**Hand-over after the visit: driverless pallet stacker**

The customer equips small warehouses and factories from a catalogue. They want an autonomous pallet stacker that fetches, carries and stacks on its own, and that staff can take over and drive while walking. We'd build 150 a year.

**Work**
- 1400 kg at a load centre of 600 mm, lifted 2800 mm. Loads sit centred.
- Pallets are 1200 x 800 x 144 (EN 13698-1), entered from the short side: two openings 227 wide and 100 high, with a block of 145 between.
- Travel at 1 m/s or more. A full lift with load takes 35 s at most.
- Indoors, on smooth, level, dry concrete.

**Room**
- Doors are 2600 high, and roof beams hang at 3600.
- Length up to 2400, width up to 1000, turning radius up to 1800.
- The goods lift takes 2500 kg, so the truck may weigh 1100 kg.
- Sites already have reflectors on their columns, 2.0 to 2.3 m up.

**Supply and service**
- 24 V, with 4340 W installed; chargers are planned around that.
- Nothing lifted out to change the battery may exceed 40 kg. There is no hoist.

**Safety**
- ISO 3691-4 for driverless trucks. It shares aisles with people, who must not be struck at speed or be able to reach into the lift.
- It must pass the stacking stability test with full load at full height, on a side slope of 3.5 %.

**Money and maker**
- Build cost should stay under 18 000 euro, with 30 000 euro for all tooling.
- We're a steel fabricator with a machine shop. Large moulds are out of reach, and two fitters do all final assembly.

**Design reasoning**

## What 1400 kg at 2.8 m asks for

The payload weighs 13.7 kN and hangs 600 mm off the fork heels. That moment runs through forks, carriage and mast at every height. Raised, the same load makes the truck want to fall sideways, and pallet openings limit how far apart its load wheels can stand. These two cases size most of the steel.

## Keeping the load between the wheels

| Option | At the brief's limits | Result |
|---|---|---|
| Counterbalanced truck | 1400 × 600 / 1100: its own centre of mass must lie 764 mm behind the front axle just to balance, in a body about 1250 long | no margin, loses |
| Legs under the forks | load at x = 1174, load axle at 1225 | cannot tip forward at rest |

The short side of this pallet is open to the floor, so legs can enter below the forks. Each fork is 180 wide and 570 spans both. Lowered, their tops stand at 90 mm, 10 under the pallet's boards.

The load wheels are then only 390 apart, so leg stiffness matters. I use solid bar, 127 x 54. A tube of that outside with 9.5 mm walls would be nearly a quarter less stiff in bending, and the mass limit leaves room for solid steel. The load rollers are rated 1100 kg each. The payload puts 1342 kg on the pair, which leaves 858 kg for their share of the truck's own weight.

## 2800 mm of lift through a 2600 mm door

A single-stage mast needs rails up to the carriage's top roller, 392 + 2800 = 3192 mm, which fails at the door. Three stages would add rails and rollers for height we don't need. Two stages close to 1856 and extend to 3256.

Two cylinders of 1400 stroke push the inner mast, and two chains over its sheaves double that at the carriage. One central cylinder would stand where the carriage's cable runs, so the cylinders go outside the rails.

The load sits 674 mm from the chains, and the carriage rollers are 275 apart: 13.73 × 674 / 275 = 33.7 kN, or 16.8 kN a roller against 58 kN static. Acetal pads on the roller stubs take side thrust.

Forks could be forged, but the cost aim favours 9.53 mm sheet bent to a channel, with two ribs inside. At the root, half the load gives 4.12 kN m. With I = 1.23 million mm⁴ that is about 130 MPa at the lower edge and 70 MPa on top, well under S355's yield of 355 MPa. Fatigue at the welded root has yet to be worked out.

## One wheel that drives and steers

Two driven wheels steering by speed difference would need two motors, gearboxes and brakes. One steered drive wheel needs one set and a small steering motor, and at ±90° the truck turns about its load axle. Two sprung casters steady the front. They drop 10 mm into a dip, and after about 3 mm of rise stand solid, so a leaning truck rests on their 590 track. A dip deeper than that under the drive wheel alone would leave the truck standing on its casters, and its only brake without grip. The brief's smooth, level concrete should have none, but every route, lift sills included, is measured before a truck runs on it, and dips near that depth are levelled.

| Axis | Needed | Given |
|---|---|---|
| Traction | 2330 kg × 9.81 × 2 % = 457 N | 5.1 N m × 25.7 × 0.92 = 120 N m, 1140 N at the wheel |
| Steering, standing | 0.8 × 8.83 kN × 17.5 mm = 124 N m, with the wheel at its 900 kg rating | 1.27 × 40 × 5 × 0.9 = 229 N m |
| Lift | 2 × (1400 + 104) + 124 = 3132 kg; × 9.81 = 30.7 kN, 122 bar | 36 kN at 145 bar |

A spur stage (20 : 80) and a bought bevel set (7 : 45) sit in one oil-filled case. It hangs from a crossed roller ring under a 19 mm plate.

Installed power is 1500 traction + 2200 pump + 400 steering + 240 controls = 4340 W.

## A tiller beside a touchscreen

The control box stands at x = 163, and the tiller's grip reaches 205 to each side. Swivelled fully while upright, it would hit the screen. Software can't hold back a tiller that is moved by hand, so a plunger in the spindle climbs the ramps of a gate, and a cam on the arm lets it rise only as the arm comes down. Upright, the tiller swivels about 30° each way; from 56° of tilt it swivels fully.

## People in the aisle

Two 270° scanners on diagonal corners watch the front and both sides. A load on the forks can hide what is behind it, so in automatic the truck runs forks first at only 0.3 m/s, with its horn on, and sensors in the fork tips stop it. Behind the scanners comes a sprung bumper with 42 mm of travel. Near anything the truck creeps at 0.15 m/s; stopping within 30 mm then takes 0.15² / 0.06 = 0.38 m/s² if the brake bites at once. Each 0.1 s of delay in relay and brake uses 15 mm, so that delay must be worked out. A clear sheet closes the window between deck and control box, where a driver's hand could reach the moving mast. The fork side stays open, and in manual the scanners are muted. So with the key on manual the safety relay cuts the pump and the lowering valve, and the tiller has no buttons for them: staff only drive. If the automatic fails with a load up, they drive it clear, switch off, keep everyone away from the forks, take off the hood and let the load down by the valve's hand release, which springs shut when let go. The lidar stands on two posts and looks out at about 2170, level with the reflectors.

## A battery people can lift

Two 12 V blocks of this capacity would weigh about 64 kg each. Four 6 V blocks weigh 32 kg each and stand in two tiers, each with a handle on top.

## Making 150 a year

| Pieces | Material | Process and what it asks |
|---|---|---|
| Chassis, carriage, forks | S355, S235 | laser or flame, brake, weld; few plate thicknesses |
| Legs, mast rails | S355 | sawn bar and mast profile |
| Gear case | ductile iron | sand-cast round one core, 1.5° draft, then bored |
| Spur gears, wheel axle, plunger | 42CrMo4 | turned; gears hobbed |
| Load and sheave shafts | C45 | turned, circlip grooves |
| Bumper strip, lidar posts | stainless 304 | bent, sawn; left bare |
| Hood | ABS, 4 mm | vacuum-formed; an injection mould this size would eat the tooling budget |
| Tiller head shells | PC-ABS | small two-plate moulds |
| Button, throttle wings | PA12 | printed from powder |
| Control box | DC01, its back S235 | laser, bend |

Motors, bearings, cylinders, power pack, casters, battery, controllers and sensors are bought.

## Leads that have to move

The cylinder feet stand still, so the hoses do too; each foot has a burst valve. The carriage's cable runs over a pulley between the chains, kept taut by a spring. The motor's cables arch freely from a clamp on the drive plate and follow ±90°. The tiller's leads pass through its hollow spindle.

## Build order and service

1. Weld and paint the chassis with legs and outer mast.
2. Fit idle wheels, bumper, power pack and controllers.
3. Lower in the finished drive unit; four M12 screws hold its plate.
4. Stand the cylinders in place, then lower in inner mast and carriage together.
5. Fit tiller post, console, control box and lidar tower, then tiller arm and head.
6. Battery, lid and hood go on last, and come off with all else in place.

## Check against the brief

| Target | Verdict |
|---|---|
| 1400 kg at 600, lift 2800 | lift met: 2 × 1400 stroke, 36 kN against 30.7; carrying 1400 kg waits on fork fatigue and side slope |
| Pallet entry | met: 570 over the forks in 599, 210 between them round a block of 145, 90 high in 100 |
| 1 m/s | met bumper first with the forks under 300: 1.2; 0.3 or less with them higher, and 0.3 forks first in automatic |
| Full lift in 35 s | met: 7.5 l/min into two 40 bores gives 28 s |
| Door 2600, beams 3600 | met: 2300 with the mast down, 3256 with it up; at full lift 710 is left between forks and beams for the load |
| 2400 long, 1000 wide | met: 2087, or about 2150 with the tiller pulled right down; 896 over the scanners |
| Turning radius 1800 | met: 1608 at the bumper's corner, or about 1660 at the tiller's head when pulled right down |
| Truck 1100 kg | to be weighed; estimate 930 without ballast |
| Reflectors at 2.0 to 2.3 m | met, about 2170; see below |
| 24 V, 4340 W | met |
| 40 kg battery parts | met: 32 |
| Side slope 3.5 % | missed until ballast widens the margin, then to be tested; estimate without it 3.65 % at worst, with a caster trailing inward |
| ISO 3691-4, stopping distances | to be tested; the drive wheel's grip decides |
| No reach into the lift | to be tested in automatic; closed on the driver's side between deck and box, but open above the box and on the fork side, which rely on the scanners; a field that stops the lift must still be set for them. In manual, where these are muted, the lift is cut off |
| 18 000 and 30 000 euro | not costed, which must be done before release; served by bent-sheet forks, one drive wheel and the formed hood |
| Fetches and stacks on its own | not shown; the software has to be written, and tested to keep within the forks' 14 mm of side room |
| 150 a year, two fitters | not shown; assembly hours have to be added up |

Weak spots I accept:
- Fork tips droop by an estimated 40 mm at full height and load, which the controller must allow for.
- The lidar is blind over about 100° to the rear, where its bracket stands and, behind that, the raised mast.

Two hazards stay open:
- While a load is let down by hand, only the staff keep others away from the fork side. They need a barrier to set up there first.
- Nothing on the truck keeps its brake gripping over a dip deeper than about 3 mm. Only measured and levelled floor does, so staff who drive it must keep to that too. Either the drive wheel gets a sprung mount, or the buyer must vouch for the floors; that answer isn't in yet.

## What could still tip

Nor do I accept this weak spot: the side-slope margin is thin. Steel ballast low in the chassis must widen it; its mass and place have to be worked out, within the 1100 − 930 = 170 kg still free, and wheel loads and stopping with it.

The model that follows has no ballast yet, and that holds up its release.

design.py (build123d, millimetres) builds the pieces and their assembly, and ends with product, the parts list, where each made piece names the folder of its shop programs. Its other words: bodies: what moves as one, the first standing still; joins: how the copies of a body hold; joints: a tree, each at 0 in the pose drawn; stops: copies that meet at the end of a range; loops: pins that close a linkage; couples: gears, screws, belts and cables; followers: pushed along until they touch; rolls: how it runs on the floor; springs: their two ends; cables: drawn only; order: each copy with the way it comes from, and how far; show: about six seconds of the product at work; along: threaded on before the wire is fixed; carries: the load of its use; yearly: how many are made in a year; spec: the ratings, loads, sizes and flows of such a product; drives: what moves each axis; tools: tool points with their payload; unit: two parts of one bought reducer or screw. Part 1 of 6:

FILE: design.py
"""Autonomous pallet stacker, 1400 kg at 600, lift 2800. x runs from the bumper to the fork tips; the origin lies on the floor under the steering axis."""
import functools
import math

from build123d import *


# Stock plate
T2, T3, T5, T6, T8, T10, T13, T16, T19, T51 = 1.9, 3.04, 4.76, 6.35, 7.94, 9.53, 12.7, 15.88, 19.05, 50.8
SIDES = (-1, 1)
PIN_TIGHT, SEAT_TIGHT = 0.02, 0.04  # on the diameter: holes for dowels, and N7 bearing seats
EDGE_BREAK = 0.4  # on every cut edge, before welding and coating: small pieces are tumbled, large ones brushed by hand, and the bumper strip is chamfered
SHIM = 0.5  # the middle of a range of shims; each is picked at assembly
SOCKET_H = 8  # of the keyed round sockets on the electric units, IEC 61076-2

# Body
BODY_Y, BODY_Z = 370, 58  # half width, lower edge
BAY_Y = BODY_Y - T6
SKIRT_X, SKIRT_R, SKIRT_TOP = -168, 140, 235
SKIRT_SCREW_Z, CLIP_DROP = 186, 12  # the screw in the skirt's middle holds a clip for the bumper's lead
SEAM_LOW, SEAM_HIGH = 100, 120  # x of the seam behind the hood
ARCH_X, ARCH_Z = -70, 124  # room for the casters to swivel
BULKHEAD_X = 165
DECK_Z, DECK_FALL, DECK_LIP = 732, 6.5, 16  # underside of the lid at the seam, its fall toward the mast
DECK = Plane((SEAM_HIGH, 0, DECK_Z), (math.cos(math.radians(DECK_FALL)), 0, -math.sin(math.radians(DECK_FALL))), (math.sin(math.radians(DECK_FALL)), 0, math.cos(math.radians(DECK_FALL))))
DECK_LENGTH, DECK_RAIL_Y, DECK_RAIL_W = 288, 326, 25.4
CONSOLE_END, TONGUE_Y = 55, 70  # the console stays when the lid comes off, and its tongue fills the hood's slot
CONSOLE_SCREWS, LID_SCREWS = ([(u, s * DECK_RAIL_Y) for u in us for s in SIDES] for us in ((28,), (85, 240)))
HOOD_SCREWS = [(-14, s * DECK_RAIL_Y) for s in SIDES]
STOP_AT, KEY_AT, GAUGE_AT = (22, -52), (22, 40), (24, -180)
SOCKET_AT, RESET_AT, GAUGE_HOLES = (22, 286), (22, 160), (-45, 45)
HARNESS_WAYS = [(274, 299), (274, 274)]  # main harness and safety harness, both clear of the battery
HOOD_X, HOOD_CROWN, HOOD_CORNER, HOOD_EDGE, HOOD_WALL, HOOD_GAP = -178, 1600, 130, 20, 4, 0.15
HOOD_RIDGE_X, HOOD_SLOPE, HOOD_CUTTER, HOOD_DRAFT = 62, 23.5, 9.525, 1
BOSS_R, BOSS_Z, COLLAR_R, COLLAR_TOP = 95, 730, 67, 752
HOOD_SLOT_X, HOOD_SLOT_Y, HOOD_TAB_AT = 18, TONGUE_Y + 2, (60, 150)  # the hood slides off past the tiller; x of its side tabs, y of its front tabs
SIDE_BAR_D, SIDE_BAR_WALL, SIDE_BAR_Y, SIDE_BAR_Z, SIDE_BAR_L = 25.4, 2, 398, 135, 510
SIDE_BAR_X, BAR_BRACKET_X = {-1: -68, 1: -58}, (125, 335)
SCANNER_Y, SCANNER_Z, SCANNER_REACH = 412, 126, 103
SCANNER_X = {-1: 488, 1: -103}  # diagonal corners
GUARD_SCREW_Z = (190, 214)
WAY_Y, HOSE_Z = 335, 130  # hose ways through the rear bulkhead
TRIP_WAY, FAR_WAY, NEAR_WAY, LIDAR_WAY, LEAD_HOLE = (-75, 125), (40, 200), (390, 164), (160, 0), 18  # an M12 plug passes
WAY_HOLE, BUSH_HOLE = 44, 18

# Legs and idle wheels
LEG_Y, LEG_W, LEG_H, LEG_R, LEG_TOP, LEG_END = 195, 127, 53.975, 14, 76.2, 1160
LEG_NOSE_X, LEG_NOSE_SLANT, LEG_NOSE_R = 1274, 52, 15  # the pointed nose: where it meets the cheeks, the angle of its faces, its bend
WHEELBASE, LOAD_ROLLER_D, LOAD_ROLLER_W, LOAD_AXLE_D = 1225, 85, 100, 20
CASTER_X, CASTER_Y, CASTER_H, CASTER_TRAIL, CASTER_D, CASTER_W = 20, 295, 163, 30, 125, 50
CASTER_PLATE, CASTER_HOLES = (55, 67.5), [(a * 40, b * 52.5) for a in SIDES for b in SIDES]
# The casters are sprung. Each presses with 0.9 kN and 50 N more a mm; it drops 10 into a dip, and after 3 of rise stands solid on its stop and props the truck.
CASTER_PIVOT, CASTER_SWING, CASTER_HEAD_Z = (-50, CASTER_D / 2), (-7.5, 2), 139
CASTER_SEAT_Z, CASTER_SPRING_AT = 66, [(-2, s * 47) for s in SIDES]
CASTER_SPRING = (30, 5, CASTER_HEAD_Z - CASTER_SEAT_Z)  # outside, wire, fitted length; 84 free, 68 N/mm

STROKE, RAISED = 1400, 329
MAST_X, OUTER_Y, OUTER_TOP = 418, 284, 1838
OUTER_RAIL, INNER_RAIL = (101.6, 50.8, 12.7), (95.25, 50.8, 12.7)  # depth, flange, wall of straightened mast profile, drawn as plain channel
RAIL_X, INNER_Y, INNER_FOOT, INNER_TOP = MAST_X + OUTER_RAIL[0] / 2, 230.3, 82, 1840
INNER_X, INNER_GAP = RAIL_X - INNER_RAIL[0] / 2, INNER_Y - INNER_RAIL[1]
STUB_REACH = OUTER_Y - OUTER_RAIL[2] - INNER_Y  # from a stub's shoulder to the web that it runs by
MAST_ROLLER_D, CARRIAGE_ROLLER_D = 75.7, 69.4  # the middle of sizes 0.5 apart; each is picked to run 0.2 to 0.7 free in its rail
ROLLER_W, RACE_W, RACE_D, STUB_D, STUB_COLLAR, STUB_HOLE = 32, 30, 47, 35, 3.5, 40  # 750 MPa on the tracks at the rated load
STUB_BEVEL, STUB_LAND = 35, 2  # the weld groove round a stub's spigot: its angle, its root face
PAD_HEAD, PAD_STEM, PAD_PLAY = (35, 3), (16, 6), 0.5  # diameter, length; heads come in steps of 0.5, and each is picked to run with this play from its web
PAD_SEAT = STUB_REACH - PAD_HEAD[1] - PAD_PLAY
MAST_ROLLER_Z, CARRIAGE_ROLLER_Z = (120, 410), (117, 392)  # lowered
EAR_TOP = 960
TIE_X, TIE_Z, TIE_H, TIE_END, TIE_R = 315, 1565, 70, 430, 16
HEAD_Y, HEAD_H, HEAD_END, HEAD_R = 347, 77, 480, 35
CYLINDER_X, BARREL_D, BARREL_TOP, BORE_D, ROD_D, SLEEVE_D, PORT_TURN = 454, 50.8, 1735, 40, 35, 63.5, 25
CYLINDER_Y, SLEEVE_WALL = OUTER_Y + SLEEVE_D / 2, 3  # the barrel floats 3.3 each way in its sleeve, and follows the mast's play
ROD_HOLE, ROD_SINK = 13.5, 26.9  # for ISO 10642 M12
PISTON_Z, PISTON_H, CLIP_Z = 145, 50, 1020
SHEAVE_X, SHEAVE_Z, CHAIN_R, CHAIN_Y, CHAIN_D, SHEAVE_W, SHEAVE_SHAFT_D = 450, 1763, 50, 115, 13, 32, 30
SHEAVE_R = 68  # its rims run 9 under the head plate, which keeps a slack chain in the groove
PULLEY_R, PULLEY_W, PULLEY_PIN_D = 40, 20, 16
KEEPER_R, KEEPER_ANGLES, KEEPER = 50, (20, 160), (6, 32)  # two pins 2 from the pulley's rim keep the cable in its groove
SHEAVE_GAP, PULLEY_GAP = SHEAVE_W + 1, PULLEY_W + 1  # between two hangers, and two cheeks
HANGER_YS = [CHAIN_Y + s * (SHEAVE_GAP + T13) / 2 for s in SIDES]
GUSSET_Y = HANGER_YS[1] + T13 / 2
WIRE_AT = (362, 55)  # draw-wire encoder
CABLE_WAY, TENSION_AT = (364, 0), (SHEAVE_X - PULLEY_R, 12)  # the carriage's cable passes the anchor plate, and a spring on that plate keeps it taut
CABLE_SPRING = (14, 1.2, 88)  # outside, wire, fitted length; it gives 30 each way for the anchors and the chains' wear
MAST_GUARD, MAST_GUARD_Z, GUARD_STRIP_W = (464, 416, 4), 908, 25  # a clear sheet shuts the window between deck and box: width, height, thickness; its middle
GUARD_STRIP_Y = OUTER_Y - OUTER_RAIL[1] - GUARD_STRIP_W / 2
MAST_GUARD_HOLES = [(s * GUARD_STRIP_Y, v) for s in SIDES for v in (-140, 20, 180)]

# Carriage, lowered
FRAME_X, FRAME_Y, FRAME_TOP, HEEL_Y, HEEL_Z, HEEL_TOP = 523, 292, 440, 378, 28, 150
WINDOW_Y, WINDOW_TOP = 150, 394
CHEEK_Z, CHEEK_TOP = 82, 422  # the cylinders end the travel with the carriage 5 over the legs, or 13 under the head plate
FORK_X = FRAME_X + T51
FORK_L, FORK_W, FORK_TOP, FORK_ROOT, FORK_END, FORK_BEND = 1150, 180, 90, 60, 40, 14.5  # enters a 1200 x 800 pallet, EN 13698-1
TIP_L, TIP_Y, NOSE_Y, NOSE_R = 170, FORK_W / 2, 34, 25  # the tapered tip: length, half width at its root and at its nose; its welds are ground flush
FORK_STRAIGHT = FORK_L - TIP_L
FORK_SLOT = (140, 104)
ROOT_BEVEL, RIB_BEVEL, ARCH_R = 8, 4, 22  # the weld grooves at the roots of fork and ribs; the corners of the beam's arches
RIB_L, RIB_TAPER, RIB_TOP = 900, 120, -FORK_BEND - T10  # the ribs run on past the slot
CONDUIT_D, CONDUIT_Y = 7.938, LEG_Y - 75  # for a tip sensor's lead, on the inner rib
CONDUIT_Z, TIP_SENSOR_Z = FORK_TOP + RIB_TOP + CONDUIT_D / 2, -(FORK_END + T8) / 2
CHEEK_Y = INNER_Y - INNER_RAIL[2] - STUB_REACH
ANCHOR_BAR_X, ANCHOR_BAR_Z = 440, 100
CAMERA_AT, JUNCTION_AT, TIP_WAY = (478, -37), (462, -120), (470, 60)
CAMERA_H, CAMERA_SOCKET = 100, (7, 52)  # x and z on its far side
JUNCTION_SOCKETS = [(-10, 16), (-10, 34), (-10, 52), (9, 110)]  # two tip sensors, camera, carriage cable; the plugs pass before and over the camera
GRIP_CLAMP, GRIP_CLAMP_Z, GRIP_CLAMP_HOLES = (34, 27, 30), 146, (-10, 10)  # DIN 3015-1, for the carriage's cable: its size, its height over the anchor bar

# Drive unit
WHEEL_D, WHEEL_W, WHEEL_PCD = 210, 70, 76
AXLE_Z = WHEEL_D / 2
SPUR_M, SPUR_PLAY, MOTOR_TEETH, LAY_TEETH, BEVEL_TEETH = 1.5, 0.08, 20, 80, (7, 45)
LAY_Y = SPUR_M * (MOTOR_TEETH + LAY_TEETH) / 2
SPUR_Z, SPUR_W, LAY_CUP_Z = 231, 18, 180
CASE_TOP, PAN_Z, PAN_FLOOR, PAN_R, PAN_WALL, PAN_END = 256, 214, 225, 79, 15, -50
CASE_IN, CASE_OUT, CASE_R, CROWN_ROOM, NECK_R, COVER_PCD = 42, 110, 80, 136, 33, 148
CASE_RIB, CASE_COVE, NECK_FILLET = 13, 7, 3  # two ribs carry the wheel's load past the neck, from the axle's housing to the pan's walls
PAN_LINE = PAN_R - PAN_WALL / 2
CASE_SCREWS = [(s * PAN_LINE * math.cos(math.radians(a)), y + way * PAN_LINE * math.sin(math.radians(a))) for y, way in ((LAY_Y, 1), (PAN_END, -1)) for a in (0, 60) for s in SIDES]
CASE_DOWELS = [(PAN_LINE, 48), (-PAN_LINE, -25)]
CASE_SEATS = (47, 62, 72)  # lower lay cup, axle seal, inner axle cup
AXLE_R, AXLE_KEY_Y, AXLE_KEY = 17.51, 86, (32, 10, 5)  # 35 m6; length, width and depth of its two keyseats
INNER_CUP_Y, CROWN_END, OUTER_CONE_Y, LAY_SHOULDER = 50, 103, 107.5, 253
LAY_RING = (17, 24, 1.5)  # gives the upper cone its abutment: bore, outside, thickness
UPPER_CONE_Z = LAY_SHOULDER + LAY_RING[2]
INNER_SEAT_Y, LAY_SEAT_Z = INNER_CUP_Y - SHIM, LAY_CUP_Z - SHIM  # shims behind the cups set the bevel mesh and the preload
LID_SEAT = (40 - SEAT_TIGHT, UPPER_CONE_Z + 13.25 + SHIM - CASE_TOP)  # for the upper lay cup: diameter, depth
SPIGOT_DEPTH, COVER_RING_Z, DRAIN_AT, LEVEL_Z, LEVEL_SPOT_Y = 6, -3, (0, 58), 238, LAY_Y + PAN_R - 2
BREATHER_Z, BREATHER_SPOT_Y = 247, PAN_END - PAN_R + 2  # over the oil, at the pan's end that is away from the gears
RING_Z, RING_H, RING_BORE, RING_D, RING_PCI, RING_PCO = 274, 35, 160, 295, 184, 270
MOTOR_Z, MOTOR_D, MOTOR_L, MOTOR_PILOT, MOTOR_PCD = 279, 140, 211, 95, 115  # IEC B14 face, FT115
BRAKE_H, BRAKE_PCD = 48.4, 112
PLATE_Z, DRIVE_CHEEK_Y = RING_Z + RING_H - 1, 172
PLATE_TOP, PLATE_BORE, PLATE_RECESSES = PLATE_Z + T19, 206, [(RING_D + 0.1, 1), (240, 2.5)]  # the seat of the outer ring, and room for the inner one
PLATE_SCREWS = [(a * 115, b * (DRIVE_CHEEK_Y + T19 / 2)) for a in SIDES for b in SIDES]
STEER_M, STEER_PLAY, STEER_TEETH, PINION_TEETH, STEER_Z, STEER_W = 2.5, 0.12, 100, 20, 330, 22
SERVO_Y = STEER_M * (STEER_TEETH + PINION_TEETH) / 2
STEER_RANGE, STEER_STOP_R, STEER_STOP_D = 90, 110, 12
POST_H, SERVO_PILOT, SERVO_PCD = 38, 60, 70
SERVO_Z = PLATE_TOP + POST_H + T10
SERVO_POSTS = [(s * x, y) for x, y in ((62, 150), (42, 200)) for s in SIDES]
POST_SEAT = (13, 4)  # bored in both plates for the posts' spigots, which fix the gears' centre distance: diameter, depth
HOME_AT = (-55, 95)  # over a hole in the steering gear when the wheel stands straight
LOOP_Y, LOOP_TOP = -86, 600  # the motor's cables arch side by side from the terminal box to a clamp on the drive plate
LOOPS = [(-24, 10), (-12, 10), (0, 10), (11, 8), (20, 6)]  # x and diameter: three phases of 25 mm2, and two control cables
CLAMP_X, CLAMP_Y, CLAMP_Z, CLAMP = -3, -186, 450, (84, 20, 30)
CLAMP_SCREWS = [(CLAMP_X + s * 35, CLAMP_Z) for s in SIDES]
BRACKET_SCREWS = [(CLAMP_X + s * 25, -160) for s in SIDES]

# On the front bulkhead: y and z of the middle, then the screw holes about it
PACK_AT, PACK_HOLES = (-272, 430), [(-26, 0), (26, 0)]
CONTROLLER_AT, CONTROLLER_HOLES = (282, 430), [(a * 60, b * 80) for a in SIDES for b in SIDES]
CONTROLLER_SOCKETS = [(-20, -47), (-46, 10), (-20, 48)]  # x and z on its near side: the motor's brake and encoder, the harness box, torque-off
SERVO_DRIVE_AT, SERVO_DRIVE_HOLES = (255, 255), [(0, -54), (0, 54)]
SERVO_DRIVE_SOCKETS = [(y, z) for z in (22, -22) for y in (25, 0, -25)]  # plus, minus, servo; bus, torque-off and heading, home switch
POWER_Z, POWER_DEEP = 580, 66  # plug, fuses and contactor stand in a row, with their studs level with the controller's
PLUG_AT, PLUG_HOLES, PLUG_STUDS = (117, POWER_Z), [(-36, 0), (36, 0)], [(-13, -24), (13, -24)]
FUSE_AT, FUSE_HOLES, FUSE_STUDS = (178, POWER_Z), [(0, -46), (0, 46)], [(0, -24), (0, 24)]
CONTACTOR_AT, CONTACTOR_HOLES, CONTACTOR_STUDS = (239, POWER_Z), [(-36, 0), (36, 0)], [(-14, 24), (14, 24)]
BRANCH_AT, BRANCH_HOLES, BRANCH_STUDS = (320, POWER_Z), [(0, -46), (0, 46)], [(-22, 24), (-22, -24), (0, 24), (22, -24)]  # in, steering, pump, traction
MINUS_AT, MINUS_HOLES, MINUS_STUDS = (150, 516), [(-46, 0), (46, 0)], [(y, 0) for y in (-30, -10, 10, 30)]  # controls, battery, steering and charging, traction
SMALL_FUSES_AT, SMALL_FUSES_HOLES = (202, 682), [(0, -26), (0, 26)]
HORN_AT, HORN_HOLES = (-150, 560), [(0, 52)]
HUB_AT, HUB_HOLES, HUB_DEEP, HUB_YS, HUB_ZS = (0, 489), [(-73, 0), (73, 0)], 24, (10, 30, 50), (33, 11, -11, -33)  # the harness box, and its sockets on either side
HUB_SIZE, HUB_STUDS = (130, 98), [(-14, 40), (-14, 22)]  # x and z on its far side: plus, minus
BATTERY_WAY, HOSE_WAY = (PLUG_AT[0], 680), (-160, 400)
BULKHEAD_WAYS = [BATTERY_WAY, HUB_AT, HOSE_WAY]

# Battery: four blocks in two tiers, each lifted out by the handle on its top
BATTERY, BATTERY_X, BATTERY_Y = (180, 260, 225), 316, 131
POLE_Y, POLE_D, POLE_H = 85, 30, 22  # with their boots
HANDLE, HANDLE_OPENING = (20, 130, 45), (100, 30)
TIER_GAP, WALL_Y, WALL_L, STRAP_X, STRAP_W = 55, 284, 160, 55, 40  # the shelf lies 10 over the handles of the lower tier
WALL_H, WALL_SCREWS = BATTERY[2] + TIER_GAP, [(a * STRAP_X, b * WALL_Y) for a in SIDES for b in SIDES]
STOP_H = BATTERY_X - BATTERY[0] / 2 - 1.5 - BULKHEAD_X - T10

# Tiller
TOWER_TOP, TOWER_Y, TOWER_HOLES = 650, 60, [(a * 38, z) for a in SIDES for z in (565, 605)]
TOWER_Z = TOWER_TOP - T13
HOUSING_D, HOUSING_TOP, HOUSING_PCD, SWIVEL_STOP_R, SWIVEL_PIN_DEPTH, SWIVEL_RANGE = 100, 742, 78, 36, 22, 90
PEDESTAL_D, PEDESTAL_TOP, SPINDLE_END = 114, 800, 597
CENTRING_Z, CENTRING_COLLAR, EYE_REACH = 605, (44, 14), 14  # a spring pulls the spindle straight: its height, its collar's diameter and width, its anchors' reach
CLEVIS_SCREWS = [(a * 29, b * 21) for a in SIDES for b in SIDES]
PIVOT_X, PIVOT_Z, PIVOT_D, PIVOT_BOSS_D, TILLER_RANGE = 50, 850, 16, 24, 80
ARM_Y, ARM_FRONT, ARM_BACK, ARM_TOP, SPINE_TOP = 34, -44, 22, 270, 392  # about the pivot; the spine runs on inside the head
STRUT_FOOT, STRUT_HEAD, ARM_CLIP = (-20, -20), (-5, 161), (-14, 104)  # about the pivot
ZONE_SWITCH, ZONE_WAY = (45, 130), (-36, -27)  # radius and angle of a switch that the arm covers from 11 to 69 degrees, and the way of its lead
# The grip can't reach the control box: swivelling lifts a plunger up the ramps of a gate, and a cam on the arm lets it rise only as the arm comes down.
# The tiller swivels 30 degrees each way when upright, and all the way from a tilt of 56; let go at lock, it swings straight before it rises.
PLUNGER_R, PLUNGER_TURN, PLUNGER_D, PLUNGER_HOLE, PLUNGER_FLAT, PLUNGER_L = 50, -17.5, 9.525, 9.6, 3, 87
GATE_D, GATE_BORE, GATE_H, GATE_LIFT, GATE_RAMP, GATE_FREE = 113, 90, 19, 13, 20, 30
TILLER_CAM, FULL_SWIVEL_TILT = (13, -6, 31), 56  # the cam's centre about the pivot, and its radius
GRIP_Z, GRIP_Y, GRIP_X, GRIP_T, POD_Y, POD_TOP = 222, 205, -30, 32, 43, 429  # about the pivot
SHELL_WALL, SHELL_DRAFT, SHELL_COVE = 3, 1.5, 2  # of the head's two shells, which part at GRIP_X; the cove blends the grip into the pod
POD_DRAFT, ARM_ROOM = 3, 1  # the mould's halves shut on each other in the pod's notches; the room before and behind the arm in its notch
HEAD_SCREWS = [(s * y, GRIP_Z + z) for s in SIDES for y, z in ((110, 58), (130, 170.5))]
ARM_SCREWS = [(s * 16, GRIP_Z + 62) for s in SIDES]
THROTTLE_AT, WING_W, WING_FLAT, WING_END, BELLY_X, BELLY_TRAVEL = (GRIP_X, 352), 16, 3.5, 3, GRIP_X, 4
WING_Y = POD_Y + 1 + WING_W  # outer face
THROTTLE_SCREWS, BUTTONS = [(s * 22, THROTTLE_AT[1]) for s in SIDES], [(0, THROTTLE_AT[1])]

# Control box
BOX_X, BOX_Y, BOX_Z, BOX_TOP, BOX_R = 163, 283, 1118, 1476, 50
BACK_X = MAST_X - T5
EAR_INSET, EAR_TAP = 9, (6, 10.5)  # the box's screws in the outer rails: from the rail's back; thread and depth, which ends inside the flange
BOX_EARS = [(s * (OUTER_Y - EAR_INSET), z) for s in SIDES for z in (BOX_Z - 20, BOX_TOP + 22)]
BOX_SCREWS = [(BACK_X - 18, s * 180) for s in SIDES]
DOOR_Y, DOOR_Z, DOOR_TOP, DOOR_GAP = 224, 1132, 1440, 2
DOOR_PIVOT, DOOR_ROD_D, DOOR_FLANGE = (BOX_X + 12, DOOR_Y - 14), 7.938, 21
SCREEN_Z, SCREEN, SCREEN_CUT = 1286, (265, 188), (232, 156)
SCREEN_HOLES = [(a * 124, b * 86) for a in SIDES for b in SIDES]
LOCK_AT = (-77, 1163)
FAN_AT, FAN_PITCH, GRILLE, GRILLE_T = (338, 1376), 82.5, (102, 108), 1.21
TOWER_LAMP_X = 245
ANTENNA_AT = (270, 230)
COMPUTER_AT, COMPUTER_HOLES = (126, 1375), [(a * 102, b * 56) for a in SIDES for b in SIDES]
COMPUTER_SOCKETS = {"carriage": 27, "lidar": 9, "radio": -9, "bus": -27, "supply": -45}  # heights on its near side
BOARD_AT, BOARD, BOARD_STAND = (-120, 1375), (140, 90, 1.6), 12
BOARD_HOLES = [(a * (BOARD[0] / 2 - 5), b * (BOARD[1] / 2 - 5)) for a in (-1, 0, 1) for b in SIDES]
BOARD_PLUGS = {"near beacon": (-22, 30), "far beacon": (-38, 30), "tower lamp": (12, 30), "fan": (40, 30), "harness": (35, -30)}
DIN_Z, DIN_L, DIN_HOLES = 1215, 400, (-185, 185)  # EN 60715 rail, 35 x 7.5

# Lamps and lidar tower
BEACON_Y, BEACON_HOLES, BEACON_WAY = 161, (-24, 24), (-22, 21)
TOP_GLANDS = {"lidar": (296, 0), "wire encoder": (296, WIRE_AT[1]), "carriage": CABLE_WAY, **{name: (340, s * BEACON_Y + BEACON_WAY[0]) for name, s in zip(("near beacon", "far beacon"), SIDES)}}
HARNESS_GLANDS = [(385, 250), (345, 250)]
BRACE_SCREWS = [(x, TIE_Z + s * 22) for x in (380, 409) for s in SIDES]
SHELF_X, SHELF_Y, SHELF_Z = (42, 228), 315, 1800
POST_X, POST_Y, POST_D, POST_WALL, POST_Z, PLATFORM_Z = 133, 120, 38.1, 3, 1612, 2112
FLANGE_PCD, FLANGE_H = 68, 36
LIDAR_X, LIDAR_BACK, LIDAR_Y, LIDAR_TOP = 42, 124, 57.5, 2300
LIDAR_BITE = (46, 2172, 92)  # the bracket's flanges are cut back round the lidar's window: x, z, diameter
LIDAR_HOLES = [(s * 36, LIDAR_TOP - z) for s in SIDES for z in (16, 56)]

# Bumper
BUMPER_X, BUMPER_Z, BUMPER_H, BUMPER_TRAVEL = -363, 88, 54, 42
BUMPER_FACETS = ((BUMPER_X, 252), (-238, 384), (-152, 384))
BUMPER_ROD_Y, BUMPER_ROD_D, BUMPER_WEB = 123, 16, (45, 150)  # the web behind the strip: depth, width
ROD_SOCKET, CROSS_PIN = (28, 22), (5, 28)  # diameter, length
TRIP_X, TRIP_Y, TRIP_TOP = -258, 160, 146  # the housing of the trip unit
TRIP_SLOT = (60, 10)  # in its lid, over each rod
CAM_D, CAM_L, BALL_BUSH, TRIP_POST_D = 31, 14, (24, 30), 15.875
GUIDE_D, GUIDE_FLANGE, GUIDE_PCD, GUIDE_L = 30, (50, 6), 40, BALL_BUSH[1] + 2
GUIDE_HOLE = GUIDE_D + 1  # the guides float, and are tightened on the rods
CAM_X, CAM_END = TRIP_X + T6 + 1, SKIRT_X - 1  # the inner faces of the guides
SWITCH_AT, SWITCH_HOLES = (CAM_X + 22, 88), [(-11.1, -5.15), (11.1, 5.15)]  # V3 microswitch
SWITCH_Z = BUMPER_Z - 5.15


def across(x):
    """The plane across the truck at x: it is drawn in (y, z) and faces +x."""
    return Plane.YZ.offset(x)


def along(y):
    """The plane along the truck at y: it is drawn in (x, z) and faces -y."""
    return Plane.XZ.offset(-y)


def level(z):
    return Plane.XY.offset(z)


def deck_z(x):
    return DECK_Z - (x - SEAM_HIGH) * math.tan(math.radians(DECK_FALL))


def polar(r, angle):
    return r * math.cos(math.radians(angle)), r * math.sin(math.radians(angle))


def circle_of(pcd, count, start=0):
    return [polar(pcd / 2, start + 360 * k / count) for k in range(count)]


def about(middle, offsets):
    return [(middle[0] + u, middle[1] + v) for u, v in offsets]


def both_sides(*half):
    """The corners of an outline that is symmetric about u = 0."""
    return [*half, *((-u, *rest) for u, *rest in reversed(half))]


def outline(*corners):
    """A face through corners (u, v). A third number rounds the corner, or chamfers it if negative."""
    points = [Vector(*c[:2]) for c in corners]
    runs = []
    for k, (corner, p) in enumerate(zip(corners, points)):
        back, on = (points[k - 1] - p).normalized(), (points[(k + 1) % len(points)] - p).normalized()
        r, half = corner[2] if len(corner) > 2 else 0, math.radians(back.get_angle(on)) / 2
        reach = r / math.tan(half) if r > 0 else -r
        runs.append((p + back * reach, p + (back + on).normalized() * (r / math.sin(half) - r) if r > 0 else None, p + on * reach))
    edges = []
    for (start, middle, end), following in zip(runs, runs[1:] + runs[:1]):
        if middle is not None:
            edges.append(Edge.make_three_point_arc(start, middle, end))
        elif (end - start).length > 1e-6:
            edges.append(Edge.make_line(start, end))
        if (following[0] - end).length > 1e-6:
            edges.append(Edge.make_line(end, following[0]))
    face = Face(Wire(edges))
    return face if face.normal_at().Z > 0 else -face


def rectangle(u0, u1, v0, v1, r=0):
    return outline((u0, v0, r), (u1, v0, r), (u1, v1, r), (u0, v1, r))


def bent(t, r, *line):
    """The section of a sheet whose outside follows the line, turning left round an inside radius r."""
    points = [Vector(*p) for p in line]
    left = [Vector(0, 0, 1).cross((b - a).normalized()) for a, b in zip(points, points[1:])]
    shifts = [left[0], *((a + b) / (1 + a.dot(b)) for a, b in zip(left, left[1:])), left[-1]]
    bends = [0, *[1] * (len(line) - 2), 0]
    inside = [((p + s * t).X, (p + s * t).Y, r * b) for p, s, b in zip(points, shifts, bends)]
    return outline(*((*p, (r + t) * b) for p, b in zip(line, bends)), *reversed(inside))


def turned(*profile, at=Plane.XY, mode=Mode.ADD):
    """Revolves a profile of (radius, height) about the normal of a plane."""
    revolve(at * (Plane.XZ * outline(*profile)), Axis(at.origin, at.z_dir), mode=mode)


def rounds(plane, points, d, depth, mode=Mode.ADD):
    """Cylinders that stand on a plane; a negative depth goes behind it."""
    with Locations(*(plane.location * Pos(u, v, depth / 2) for u, v in points)):
        Cylinder(d / 2, abs(depth), mode=mode)


def holes(plane, points, d, depth):
    rounds(plane, points, d, depth, Mode.SUBTRACT)


def block(x0, x1, y0, y1, z0, z1, r=0, mode=Mode.ADD):
    extrude(level(z0) * rectangle(x0, x1, y0, y1, r), z1 - z0, mode=mode)


def hexagon(flats):
    return outline(*circle_of(flats / math.cos(math.pi / 6), 6))


def sockets(plane, points, way=1, d=12):
    """Round sockets with a key, on a plane or, if the way is -1, behind it."""
    rounds(plane, points, d, way * SOCKET_H)
    holes(plane.offset(way * SOCKET_H), points, d - 3, -way * 5)
    rounds(plane.offset(way * SOCKET_H), [(u, v + d / 2 - 1.7) for u, v in points], 1.6, -way * 5)


def spur(module, teeth, backlash):
    """An involute wheel, 20 degrees, with a tooth on +x."""
    pitch = module * teeth / 2
    base, root, tip = pitch * math.cos(math.radians(20)), pitch - 1.25 * module, pitch + module
    involute = lambda r: math.tan(math.acos(base / r)) - math.acos(base / r)
    half = lambda r: math.degrees((math.pi * module / 2 - backlash) / (2 * pitch) + involute(pitch) - involute(max(r, base)))
    foot, edges = max(root, base), []
    for k in range(teeth):
        at = lambda r, side, k=k: polar(r, 360 * k / teeth + side * half(r))
        flank = lambda side, radii: Edge.make_three_point_arc(*(at(r, side) for r in radii))
        edges += [Edge.make_line(at(root, -1), at(foot, -1))] if foot > root else []
        edges += [flank(-1, (foot, pitch, tip)), Edge.make_three_point_arc(at(tip, -1), at(tip, 0), at(tip, 1)), flank(1, (tip, pitch, foot))]
        edges += [Edge.make_line(at(foot, 1), at(root, 1))] if foot > root else []
        edges.append(Edge.make_three_point_arc(at(root, 1), polar(root, 360 * (k + 0.5) / teeth), at(root, -1, k + 1)))
    return Face(Wire(edges))


def keyseat(plane, length, width, depth):
    """A round-ended seat, P9, sunk into a plane, with its length along the plane's x."""
    half = (width - PIN_TIGHT) / 2
    extrude(plane * rectangle(-length / 2, length / 2, -half, half, half), -depth, mode=Mode.SUBTRACT)


# DIN 471, by shaft: groove diameter, ring thickness, groove width; the ring's width, its lugs' height and width, plier holes, gap
CIRCLIP = {14: (13.4, 1, 1.1, 2.1, 3.5, 3.4, 1.7, 3.3), 16: (15.2, 1, 1.1, 2.2, 3.7, 3.4, 1.7, 3.3), 20: (19, 1.2, 1.3, 2.6, 4, 4, 2, 3.6),
           30: (28.6, 1.5, 1.6, 3.5, 5, 4, 2, 4.2), 35: (33, 1.5, 1.6, 3.9, 5.6, 5, 2.5, 5)}


def clip_groove(d, z, way=1):
    """The groove for a circlip whose loaded face lies at z."""
    groove, _, width, *_ = CIRCLIP[d]
    turned((groove / 2, z), (d / 2 + 1, z), (d / 2 + 1, z + way * width), (groove / 2, z + way * width), mode=Mode.SUBTRACT)


# ---------------------------------------------------------------- Chassis

def guide_screws():
    return [p for s in SIDES for p in about((s * BUMPER_ROD_Y, BUMPER_Z), circle_of(GUIDE_PCD, 3, 90))]


def guide_seats(x):
    """The holes for two rod guides in the wall at x."""
    holes(across(x), [(s * BUMPER_ROD_Y, BUMPER_Z) for s in SIDES], GUIDE_HOLE, T6)
    holes(across(x), guide_screws(), 5, T6)


def make_side_plate():
    with BuildPart() as plate:
        top = lambda x: (x, deck_z(x) - DECK_LIP)
        extrude(along(T6 / 2) * outline((SEAM_LOW, BODY_Z), (345, BODY_Z), (345, 22, 3), (495, 22, 3), (495, 62, 3), (482, 75), (482, 626, 12), (MAST_X, 626), top(MAST_X), top(SEAM_HIGH), (SEAM_LOW, SKIRT_TOP)), T6)
        holes(along(T6 / 2), [(SCANNER_X[-1] - SCANNER_REACH, z) for z in GUARD_SCREW_Z], 6, T6)
        holes(along(T6 / 2), [NEAR_WAY], LEAD_HOLE, T6)  # scanner lead
    return plate.part


def make_skirt():
    with BuildPart() as skirt:
        extrude(level(BODY_Z) * bent(T6, SKIRT_R - T6, (SEAM_LOW, BODY_Y), (SKIRT_X, BODY_Y), (SKIRT_X, -BODY_Y), (SEAM_LOW, -BODY_Y)), SKIRT_TOP - BODY_Z)
        corner = (SKIRT_X + SKIRT_R, BODY_Y - SKIRT_R)
        for s in SIDES:  # wheel arches, their front edges square to the sheet
            arch = [corner, (corner[0] + 2 * (ARCH_X - corner[0]), corner[1] + 2 * math.sqrt(SKIRT_R**2 - (ARCH_X - corner[0]) ** 2)), (SEAM_HIGH, 2 * BODY_Y), (SEAM_HIGH, corner[1])]
            extrude(level(BODY_Z) * outline(*((x, s * y) for x, y in arch)), ARCH_Z - BODY_Z, mode=Mode.SUBTRACT)
        guide_seats(SKIRT_X)
        holes(across(SKIRT_X), [(0, SKIRT_SCREW_Z)], 6.6, T6)
        holes(across(SKIRT_X), [TRIP_WAY], LEAD_HOLE, T6)  # switch lead
        holes(along(BODY_Y), [(SCANNER_X[1] + SCANNER_REACH, z) for z in GUARD_SCREW_Z], 6, T6)
        holes(along(BODY_Y), [FAR_WAY], LEAD_HOLE, T6)  # scanner lead
    return skirt.part


PANEL_HOLES = [p for at, fixings in ((CONTROLLER_AT, CONTROLLER_HOLES), (SERVO_DRIVE_AT, SERVO_DRIVE_HOLES), (CONTACTOR_AT, CONTACTOR_HOLES), (FUSE_AT, FUSE_HOLES), (PLUG_AT, PLUG_HOLES), (HORN_AT, HORN_HOLES), (SMALL_FUSES_AT, SMALL_FUSES_HOLES),
                                      (BRANCH_AT, BRANCH_HOLES), (HUB_AT, HUB_HOLES), (MINUS_AT, MINUS_HOLES)) for p in about(at, fixings)]


def make_front_bulkhead():
    top = deck_z(BULKHEAD_X + T10)
    with BuildPart() as wall:
        leg = LEG_Y + LEG_W / 2
        rail = DECK_RAIL_Y - DECK_RAIL_W / 2 - 2
        extrude(across(0) * outline(*both_sides((leg, LEG_TOP - LEG_H), (leg, BODY_Z), (BAY_Y, BODY_Z), (BAY_Y, top - DECK_LIP), (DECK_RAIL_Y + DECK_RAIL_W / 2 + 2, top - DECK_LIP), (DECK_RAIL_Y + DECK_RAIL_W / 2 + 2, top - T10 - 0.1), (rail, top - T10 - 0.1), (rail, top))), T10)
        holes(across(0), BULKHEAD_WAYS, WAY_HOLE, T10)
        holes(across(0), about(PACK_AT, PACK_HOLES), 11, T10)
        holes(across(0), TOWER_HOLES, 10, T10)
        holes(across(0), PANEL_HOLES, 6, T10)
    return wall.part


def make_rear_bulkhead():
    top, rail = deck_z(MAST_X), OUTER_Y - OUTER_RAIL[1]
    with BuildPart() as wall:
        leg = LEG_Y + LEG_W / 2
        extrude(across(0) * outline(*both_sides((leg, LEG_TOP), (leg, BODY_Z), (BAY_Y, BODY_Z), (BAY_Y, top - DECK_LIP), (BAY_Y - 8, top), (OUTER_Y + 40, top), (OUTER_Y - 14, EAR_TOP, 8), (rail, EAR_TOP), (rail, top, 10))), T10)
        holes(across(0), [(s * WAY_Y, HOSE_Z) for s in SIDES], 38, T10)
    return wall.part


def make_battery_floor():
    with BuildPart() as floor:
        block(BULKHEAD_X + T10, MAST_X - T10, -BAY_Y, BAY_Y, 0, T6)
        holes(level(0), [(BATTERY_X, y) for y in (-60, 60)], 20, T6)  # drains
    return floor.part


def make_battery_stop():
    with BuildPart() as stop:
        block(-60, 60, -T13 / 2, T13 / 2, 0, STOP_H)
    return stop.part


def make_battery_wall():  # carries the shelf
    with BuildPart() as wall:
        block(-WALL_L / 2, WALL_L / 2, -T13 / 2, T13 / 2, 0, WALL_H)
        holes(level(WALL_H), {(x, 0) for x, _ in WALL_SCREWS}, 8, -24)
    return wall.part


def make_battery_shelf():  # carries the upper blocks, and its flanges hold the lower ones down
    x, y, low = BATTERY[0] / 2 - 3, WALL_Y + 12, 0.5 - TIER_GAP
    with BuildPart() as shelf:
        extrude(along(y) * bent(T3, T3, (x, low), (x, T3), (-x, T3), (-x, low)), 2 * y)
        for s in SIDES:  # the ways of the leads
            block(-x, x, s * (BATTERY_Y + POLE_Y) - 16, s * (BATTERY_Y + POLE_Y) + 16, low, low + 36, mode=Mode.SUBTRACT)
        holes(level(0), WALL_SCREWS, 9, T3)
    return shelf.part


def make_battery_strap():  # holds the upper blocks down
    y, end, top = BATTERY_Y + BATTERY[1] / 2 + 4, WALL_Y + 12, BATTERY[2] + T3
    with BuildPart() as strap:
        under, over = both_sides((end, 0), (y, 0, 2 * T3), (y, top - T3, T3)), both_sides((end, T3), (y + T3, T3, T3), (y + T3, top, 2 * T3))
        extrude(across(-STRAP_W / 2) * outline(*under, *reversed(over)), STRAP_W)
        holes(level(0), [(0, s * WALL_Y) for s in SIDES], 9, T3)
    return strap.part


def make_drive_cheek():
    with BuildPart() as cheek:
        extrude(along(T19 / 2) * outline((SKIRT_X + T6, 130), (BULKHEAD_X, 130), (BULKHEAD_X, PLATE_Z), (-140, PLATE_Z), (SKIRT_X + T6, SKIRT_TOP - 10)), T19)
        holes(along(T19 / 2), [(-95, 215), (95, 215)], 50, T19)  # cable ways
        holes(level(PLATE_Z), {(x, 0) for x, _ in PLATE_SCREWS}, 12, -32)
    return cheek.part


def make_caster_deck():
    with BuildPart() as deck:
        inside = DRIVE_CHEEK_Y + T19
        extrude(level(-T13 / 2) * outline((SKIRT_X + T6, inside), (BULKHEAD_X, inside), (BULKHEAD_X, BAY_Y), (SKIRT_X + T6, BAY_Y, SKIRT_R - T6)), T13)
        holes(level(-T13 / 2), about((CASTER_X, CASTER_Y), CASTER_HOLES), 8, T13)
    return deck.part


def make_hood_tab():  # keeps the hood's rim over the skirt
    with BuildPart() as tab:
        extrude(across(0) * outline((-15, -25), (15, -25), (15, 15, 8), (-15, 15, 8)), T3)
    return tab.part


def make_deck_rail():
    with BuildPart() as rail:
        block(HOOD_SCREWS[0][0] - 10, (MAST_X - T10 - SEAM_HIGH) / DECK.x_dir.X, -DECK_RAIL_W / 2, DECK_RAIL_W / 2, -T10, 0)
        holes(level(0), {(u, 0) for u, _ in LID_SCREWS + CONSOLE_SCREWS + HOOD_SCREWS}, 6, -T10)
    return rail.part


def make_leg():  # round-edged bar; it is solid, which steadies the raised load sideways
    with BuildPart() as leg:
        extrude(across(0) * rectangle(-LEG_W / 2, LEG_W / 2, -LEG_H / 2, LEG_H / 2, LEG_R), LEG_END - BULKHEAD_X - T10)
    return leg.part


def make_leg_cap():
    with BuildPart() as cap:
        extrude(across(0) * rectangle(-LEG_W / 2, LEG_W / 2, -LEG_H / 2, LEG_H / 2, 3), T10)
    return cap.part


def make_leg_cheek():
    with BuildPart() as cheek:
        front, back, low = LEG_END + T10 - WHEELBASE, LEG_NOSE_X - WHEELBASE, LEG_TOP - LEG_H
        extrude(along(T10 / 2) * outline((front, low), (-25, 19, 20), (25, 19, 20), (back, low), (back, LEG_TOP), (front, LEG_TOP)), T10)
        holes(along(T10 / 2), [(0, LOAD_ROLLER_D / 2)], LOAD_AXLE_D, T10)
    return cheek.part


def make_leg_nose():
    half, slant = LEG_W / 2, math.radians(LEG_NOSE_SLANT)
    root = T10 * math.sin(slant)  # its square ends just reach the cheeks
    with BuildPart() as nose:
        extrude(level(-LEG_H / 2) * bent(T10, LEG_NOSE_R, (root, -half), (root + half / math.tan(slant), 0), (root, half)), LEG_H)
    return nose.part


def plain_pin(d, grip):
    """A pin with a circlip groove at each end, grip apart."""
    with BuildPart() as pin:
        end = grip / 2 + 4.5
        turned((0, -end), (d / 2 - 0.02, -end, -0.8), (d / 2 - 0.02, end, -0.8), (0, end))
        for s in SIDES:
            clip_groove(d, s * grip / 2, s)
    return pin.part


def make_load_axle():
    return plain_pin(LOAD_AXLE_D, LEG_W + 0.4)


def make_foot_plate():  # carries a rail and a cylinder
    with BuildPart() as plate:
        block(MAST_X, RAIL_X + OUTER_RAIL[0] / 2, LEG_Y + LEG_W / 2, BAY_Y, -T19 / 2, T19 / 2)
        holes(level(-T19 / 2), [(CYLINDER_X, CYLINDER_Y)], 17, T19)
    return plate.part


def make_side_bar():
    with BuildPart() as bar:
        rounds(across(0), [(0, 0)], SIDE_BAR_D, SIDE_BAR_L)
        holes(across(0), [(0, 0)], SIDE_BAR_D - 2 * SIDE_BAR_WALL, SIDE_BAR_L)
    return bar.part


def make_bar_bracket():
    with BuildPart() as bracket:
        reach = SIDE_BAR_Y - BODY_Y
        extrude(across(-T6 / 2) * outline((-reach, -16), (0, -16), (0, 16), (-reach, 16)), T6)
        holes(across(-T6 / 2), [(0, 0)], SIDE_BAR_D, T6)
    return bracket.part


def make_scanner_guard():
    """Foot, back and cap round an obstacle scanner; the back runs on to its screws."""
    back, height = SCANNER_Y - BODY_Y, 106
    with BuildPart() as guard:
        extrude(across(-40) * bent(T3, T3, (-36, 0), (back, 0), (back, height), (-36, height)), 64)
        extrude(level(0) * outline((-40, -36, 22), (24, -36, 22), (24, back), (-40, back)), height, mode=Mode.INTERSECT)
        extrude(along(back) * outline((-40, 50), (-40, height - 8), (-SCANNER_REACH - 11, height - 8, 6), (-SCANNER_REACH - 11, 50, 6)), T3)
        holes(along(back), [(-SCANNER_REACH, z - SCANNER_Z) for z in GUARD_SCREW_Z], 6.6, T3)
        holes(level(0), [(-8 + s * 20, 0) for s in SIDES], 4.5, T3)
    return guard.part


# ---------------------------------------------------------------- Covers

def hood_plan(inset, back):
    """The hood seen from above: a crowned front, round corners and straight sides."""
    r, y = HOOD_CORNER - inset, BODY_Y - HOOD_CORNER
    turn = math.degrees(math.asin(y / (HOOD_CROWN - HOOD_CORNER)))
    x = HOOD_X + HOOD_CROWN - (HOOD_CROWN - HOOD_CORNER) * math.cos(math.radians(turn))
    corner = lambda s, angle: (x - polar(r, angle)[0], s * (y + polar(r, angle)[1]))
    edges = [Edge.make_three_point_arc(corner(1, turn), (HOOD_X + inset, 0), corner(-1, turn)), Edge.make_line((back, -y - r), (back, y + r))]
    for s in SIDES:
        edges += [Edge.make_three_point_arc(corner(s, turn), corner(s, 50), corner(s, 90)), Edge.make_line(corner(s, 90), (back, s * (y + r)))]
    face = Face(Wire.combine(edges)[0])
    return face if face.normal_at().Z > 0 else -face

def hood_form(inset, below=0):
    """The hood as a solid, its skin moved in by inset; it runs on behind the seam and, by below, under the rim."""
    back, fall, slope = SEAM_HIGH + 60, math.radians(DECK_FALL), math.radians(HOOD_SLOPE)
    rear = lambda x: deck_z(x) + (HOOD_WALL - inset) / math.cos(fall)
    front = lambda x: deck_z(HOOD_RIDGE_X) + HOOD_WALL / math.cos(fall) - (HOOD_RIDGE_X - x) * math.tan(slope) - inset / math.cos(slope)
    ridge = HOOD_RIDGE_X + (rear(HOOD_RIDGE_X) - front(HOOD_RIDGE_X)) / (math.tan(slope) + math.tan(fall))
    with BuildPart() as form:
        extrude(level(SKIRT_TOP - below) * hood_plan(inset - below * math.tan(math.radians(HOOD_DRAFT)), back), COLLAR_TOP - SKIRT_TOP + below, taper=HOOD_DRAFT)
        extrude(along(2 * BODY_Y) * outline((-250, 0), (250, 0), (250, rear(250)), (ridge, rear(ridge), 120 - inset), (-250, front(-250))), 4 * BODY_Y, mode=Mode.INTERSECT)
        crown = form.faces().filter_by(lambda f: f.normal_at().Z > 0.5)
        rim = [e for f in crown for e in f.edges() if sum(e.is_same(o) for g in crown for o in g.edges()) == 1 and e.center().X < back - 20]
        fillet(rim, HOOD_EDGE - inset)
        cone, top = math.radians(29), BOSS_Z - inset  # the boss and collar round the tiller
        shoulder = BOSS_R - inset * math.tan(math.pi / 4 - cone / 2)
        turned((0, top - 85), (shoulder + 85 * math.tan(cone), top - 85), (shoulder, top, 14 - inset), (COLLAR_R + 1 - inset, top, 8 + inset), (COLLAR_R - 1 - inset, top + 40), (0, top + 40))
    return form.part


def hood_seam(z):
    """The hood's rear edge at a height, 2 clear of the side plates."""
    return SEAM_LOW - 2 + (z - SKIRT_TOP) * (SEAM_HIGH - SEAM_LOW) / (deck_z(SEAM_HIGH) - DECK_LIP - SKIRT_TOP), z


@functools.cache
def make_hood():
    with BuildPart() as hood:
        add(hood_form(0))
        add(hood_form(HOOD_WALL, 10), mode=Mode.SUBTRACT)
        extrude(along(2 * BODY_Y) * outline((-250, SKIRT_TOP + HOOD_GAP), hood_seam(SKIRT_TOP + HOOD_GAP), hood_seam(COLLAR_TOP), (-250, COLLAR_TOP)), 4 * BODY_Y, mode=Mode.INTERSECT)
        block(HOOD_SLOT_X, 2 * SEAM_HIGH, -HOOD_SLOT_Y, HOOD_SLOT_Y, BOSS_Z - 20, COLLAR_TOP, HOOD_CUTTER / 2, Mode.SUBTRACT)
        holes(DECK.offset(-2), HOOD_SCREWS, 10.5, 10)
    return hood.part


def make_hood_sleeve():  # takes the screw's force off the plastic
    with BuildPart() as sleeve:
        turned((3.25, 0), (5, 0, -0.3), (5, HOOD_WALL), (9, HOOD_WALL), (9, HOOD_WALL + 1.5, -0.5), (3.25, HOOD_WALL + 1.5))
    return sleeve.part


def deck_sheet(start, end):
    """A length of the deck, with a lip over each side plate."""
    half = BODY_Y - 2
    extrude(across(start) * bent(T3, T3, (half, 1 - DECK_LIP), (half, T3), (-half, T3), (-half, 1 - DECK_LIP)), end - start)


def make_console():
    with BuildPart() as console:
        deck_sheet(1, CONSOLE_END)
        half = [(1, TONGUE_Y), (-98, TONGUE_Y, 4), (-98, 57, 4), (-76, 42, 30), (-59, 18, 30)]
        extrude(outline(*half, *((u, -v, *r) for u, v, *r in reversed(half))), T3)
        holes(level(0), CONSOLE_SCREWS, 7, T3)
        holes(level(0), [STOP_AT, KEY_AT, SOCKET_AT, RESET_AT], 22.3, T3)  # IEC 60947-5-1 panel holes
        holes(level(0), [(GAUGE_AT[0], GAUGE_AT[1] + v) for v in GAUGE_HOLES], 3, T3)
        block(GAUGE_AT[0] - 12.3, GAUGE_AT[0] + 12.3, GAUGE_AT[1] - 38.3, GAUGE_AT[1] + 38.3, 0, T3, 1, Mode.SUBTRACT)
    return console.part


def make_battery_lid():
    with BuildPart() as lid:
        deck_sheet(CONSOLE_END + 2, DECK_LENGTH)
        holes(level(0), LID_SCREWS, 7, T3)
        holes(level(0), HARNESS_WAYS, 20, T3)
        for u, v in HARNESS_WAYS:  # open to the rear, so that the lid leaves harnesses and grommets behind
            block(u, DECK_LENGTH, v - 7.5, v + 7.5, 0, T3, mode=Mode.SUBTRACT)
    return lid.part


# ---------------------------------------------------------------- Mast

def rail_section(depth, flange, wall):
    """A channel with its back on v = 0."""
    return outline(*both_sides((depth / 2, 0), (depth / 2, flange), (depth / 2 - wall, flange), (depth / 2 - wall, wall)))


def make_outer_rail():
    with BuildPart() as rail:
        extrude(rail_section(*OUTER_RAIL), OUTER_TOP - LEG_TOP)
        for s in SIDES:  # tapped in both flanges, so that one rail serves either side
            holes(across(s * OUTER_RAIL[0] / 2), {(EAR_INSET, z - LEG_TOP) for _, z in BOX_EARS}, EAR_TAP[0], -s * EAR_TAP[1])
    return rail.part


def make_inner_rail():
    with BuildPart() as rail:
        extrude(rail_section(*INNER_RAIL), INNER_TOP - INNER_FOOT)
        holes(along(0), [(0, z - INNER_FOOT) for z in MAST_ROLLER_Z], STUB_HOLE, -INNER_RAIL[2])
    return rail.part


def make_mast_guard():  # keeps hands from the inner mast and the carriage
    wide, high, thick = MAST_GUARD
    with BuildPart() as guard:
        extrude(outline(*both_sides((wide / 2, -high / 2, 12), (wide / 2, high / 2, 5))), thick)
        holes(level(0), MAST_GUARD_HOLES, 6.5, thick)
    return guard.part


def make_mast_guard_strip():
    high = MAST_GUARD[1] / 2
    with BuildPart() as strip:
        extrude(across(-T5 / 2) * rectangle(-GUARD_STRIP_W / 2, GUARD_STRIP_W / 2, 12 - high, high), T5)
        holes(across(-T5 / 2), {(0, z) for _, z in MAST_GUARD_HOLES}, 5, T5)
    return strip.part


def make_mast_tie():
    """Joins the outer rails, and carries the beacons and the lidar tower."""
    y = OUTER_Y + T10
    with BuildPart() as tie:
        extrude(level(-TIE_H / 2) * bent(T10, TIE_R, (TIE_END, y), (TIE_X, y), (TIE_X, -y), (TIE_END, -y)), TIE_H)
        holes(along(y), [(x, z - TIE_Z) for x, z in BRACE_SCREWS], 8, 2 * y)
        holes(across(TIE_X), [(s * BEACON_Y, v) for s in SIDES for v in BEACON_HOLES], 5.5, T10)
        holes(across(TIE_X), [(s * BEACON_Y + BEACON_WAY[0], -BEACON_WAY[1]) for s in SIDES], 10, T10)
    return tie.part


def make_anchor_plate():
    with BuildPart() as plate:
        extrude(level(-T19 / 2) * outline((TIE_X + T10, -OUTER_Y, TIE_R), (MAST_X, -OUTER_Y), (MAST_X, OUTER_Y), (TIE_X + T10, OUTER_Y, TIE_R)), T19)
        holes(level(-T19 / 2), [(SHEAVE_X - CHAIN_R, s * CHAIN_Y) for s in SIDES], 17, T19)
        holes(level(-T19 / 2), [*about(WIRE_AT, [(0, -36), (0, 36)]), TENSION_AT], 6, T19)
        holes(level(-T19 / 2), [CABLE_WAY], BUSH_HOLE, T19)
    return plate.part


def make_cylinder_sleeve():
    with BuildPart() as sleeve:
        rounds(level(-TIE_H / 2), [(0, 0)], SLEEVE_D, TIE_H)
        holes(level(-TIE_H / 2), [(0, 0)], SLEEVE_D - 2 * SLEEVE_WALL, TIE_H)
    return sleeve.part


def make_head_band():
    with BuildPart() as band:
        extrude(level(-HEAD_H) * bent(T10, HEAD_R, (HEAD_END, HEAD_Y), (TIE_X, HEAD_Y), (TIE_X, -HEAD_Y), (HEAD_END, -HEAD_Y)), HEAD_H)
    return band.part


def make_head_plate():
    with BuildPart() as plate:
        back, y = RAIL_X + INNER_RAIL[0] / 2, HEAD_Y - T10
        half = [(TIE_X + T10, y, HEAD_R), (HEAD_END + 4, y), (HEAD_END + 4, INNER_Y + 30, 10), (back, INNER_Y + 4, 5), (back, CHEEK_Y - T19 - 4, 5), (HEAD_END, CHEEK_Y - 55, 10)]
        extrude(outline(*half, *((x, -v, *r) for x, v, *r in reversed(half))), T16)
        with Locations(*((CYLINDER_X, s * CYLINDER_Y, T16) for s in SIDES)):
            CounterSinkHole(ROD_HOLE / 2, ROD_SINK / 2, counter_sink_angle=90)
        holes(level(0), [WIRE_AT], 6, T16)
    return plate.part


def make_sheave_hanger():
    with BuildPart() as hanger:
        top = INNER_TOP - SHEAVE_Z
        extrude(along(T13 / 2) * outline((-42, top), (-42, -84, 12), (42, -84, 30), (42, top - 25), (HEAD_END - SHEAVE_X, top)), T13)
        holes(along(T13 / 2), [(0, 0)], SHEAVE_SHAFT_D + 0.3, T13)
        holes(across(-42), [(0, 0)], 8, 42)  # set screw
    return hanger.part


def keeper_pins():
    return [polar(KEEPER_R, angle) for angle in KEEPER_ANGLES]


def make_pulley_cheek():
    with BuildPart() as cheek:
        extrude(along(T6 / 2) * outline(*both_sides((16, -18, 16), (KEEPER_R + 10, 16, 8), (HEAD_END - SHEAVE_X, INNER_TOP - SHEAVE_Z))), T6)
        holes(along(T6 / 2), [(0, 0)], PULLEY_PIN_D, T6)
        holes(along(T6 / 2), keeper_pins(), KEEPER[0] - PIN_TIGHT, T6)
    return cheek.part


def make_head_gusset():
    with BuildPart() as gusset:
        half = (INNER_GAP - GUSSET_Y) / 2
        extrude(across(0) * rectangle(-half, half, -170, 0), T10)
    return gusset.part


def make_mast_foot_tie():
    with BuildPart() as tie:
        extrude(across(0) * rectangle(-INNER_GAP, INNER_GAP, 0, 110), T10)
    return tie.part


def make_roller_stub():  # its spigot is bevelled and welded right through a rail's web, where the weld is ground flush for the thrust pads
    r, spigot, web, stem = STUB_D / 2 + 0.008, STUB_HOLE / 2 - 0.05, INNER_RAIL[2], PAD_SEAT - PAD_STEM[1] - 0.5
    groove = (web - STUB_LAND) * math.tan(math.radians(STUB_BEVEL))
    with BuildPart() as stub:
        turned((0, -web), (spigot - groove, -web), (spigot, -STUB_LAND), (spigot, 0), (RACE_D / 2 - 1, 0), (RACE_D / 2 - 1, STUB_COLLAR), (r, STUB_COLLAR),
               (r, PAD_SEAT, -0.6), (PAD_STEM[0] / 2, PAD_SEAT, -0.5), (PAD_STEM[0] / 2, stem), (0, stem))
        clip_groove(STUB_D, STUB_COLLAR + RACE_W)
    return stub.part


def make_thrust_pad():  # takes the side thrust on a bare, greased web: 5 MPa with the rated load 100 off centre
    (d, thick), stem = PAD_HEAD, PAD_STEM[0] / 2 + 0.04
    with BuildPart() as pad:
        turned((0, -PAD_STEM[1]), (stem, -PAD_STEM[1], -0.6), (stem, 0), (d / 2, 0), (d / 2, thick, -0.5), (0, thick))
    return pad.part


def make_sheave():
    with BuildPart() as sheave:
        half, tread = SHEAVE_W / 2, CHAIN_R - CHAIN_D / 2
        turned((17, -half, -0.6), (SHEAVE_R, -half, -1), (SHEAVE_R, -11), (tread, -11), (tread, 11), (SHEAVE_R, 11), (SHEAVE_R, half, -1), (17, half, -0.6))
    return sheave.part


def make_cable_pulley():
    with BuildPart() as pulley:
        half, bore = PULLEY_W / 2, PULLEY_PIN_D / 2 + 0.05
        turned((bore, -half, -0.6), (PULLEY_R + 5, -half, -1), (PULLEY_R + 5, -4.5), (PULLEY_R - 3.5, -4.5), (PULLEY_R - 3.5, 4.5), (PULLEY_R + 5, 4.5), (PULLEY_R + 5, half, -1), (bore, half, -0.6))
    return pulley.part


SHEAVE_GRIP, PULLEY_GRIP = SHEAVE_GAP + 2 * T13 + 0.4, PULLEY_GAP + 2 * T6 + 0.4  # between two circlips


def make_pulley_pin():
    return plain_pin(PULLEY_PIN_D, PULLEY_GRIP)


def make_sheave_shaft():
    return plain_pin(SHEAVE_SHAFT_D, SHEAVE_GRIP)


def make_cable_spring():
    return coil(*CABLE_SPRING)


# ---------------------------------------------------------------- Carriage

def make_carriage_beam():
    """Arches over the legs, and takes the moment of the forks' roots to the cheeks."""
    with BuildPart() as beam:
        inner, outer, clear = LEG_Y - LEG_W / 2 - 4, LEG_Y + LEG_W / 2 + 4, FORK_TOP - T10
        extrude(across(0) * outline(*both_sides((inner, HEEL_Z), (inner, clear, ARCH_R), (outer, clear, ARCH_R), (outer, HEEL_Z), (FRAME_Y, HEEL_Z), (FRAME_Y, HEEL_TOP))), T51)
        holes(across(0), [(s * CONDUIT_Y, CONDUIT_Z) for s in SIDES], 7, T51)  # leads of the tip sensors
    return beam.part


def make_heel_plate():
    with BuildPart() as plate:
        extrude(across(-T19 / 2) * outline((FRAME_Y, HEEL_Z), (HEEL_Y, HEEL_Z, 5), (HEEL_Y, HEEL_TOP, 32), (FRAME_Y, HEEL_TOP)), T19)
    return plate.part
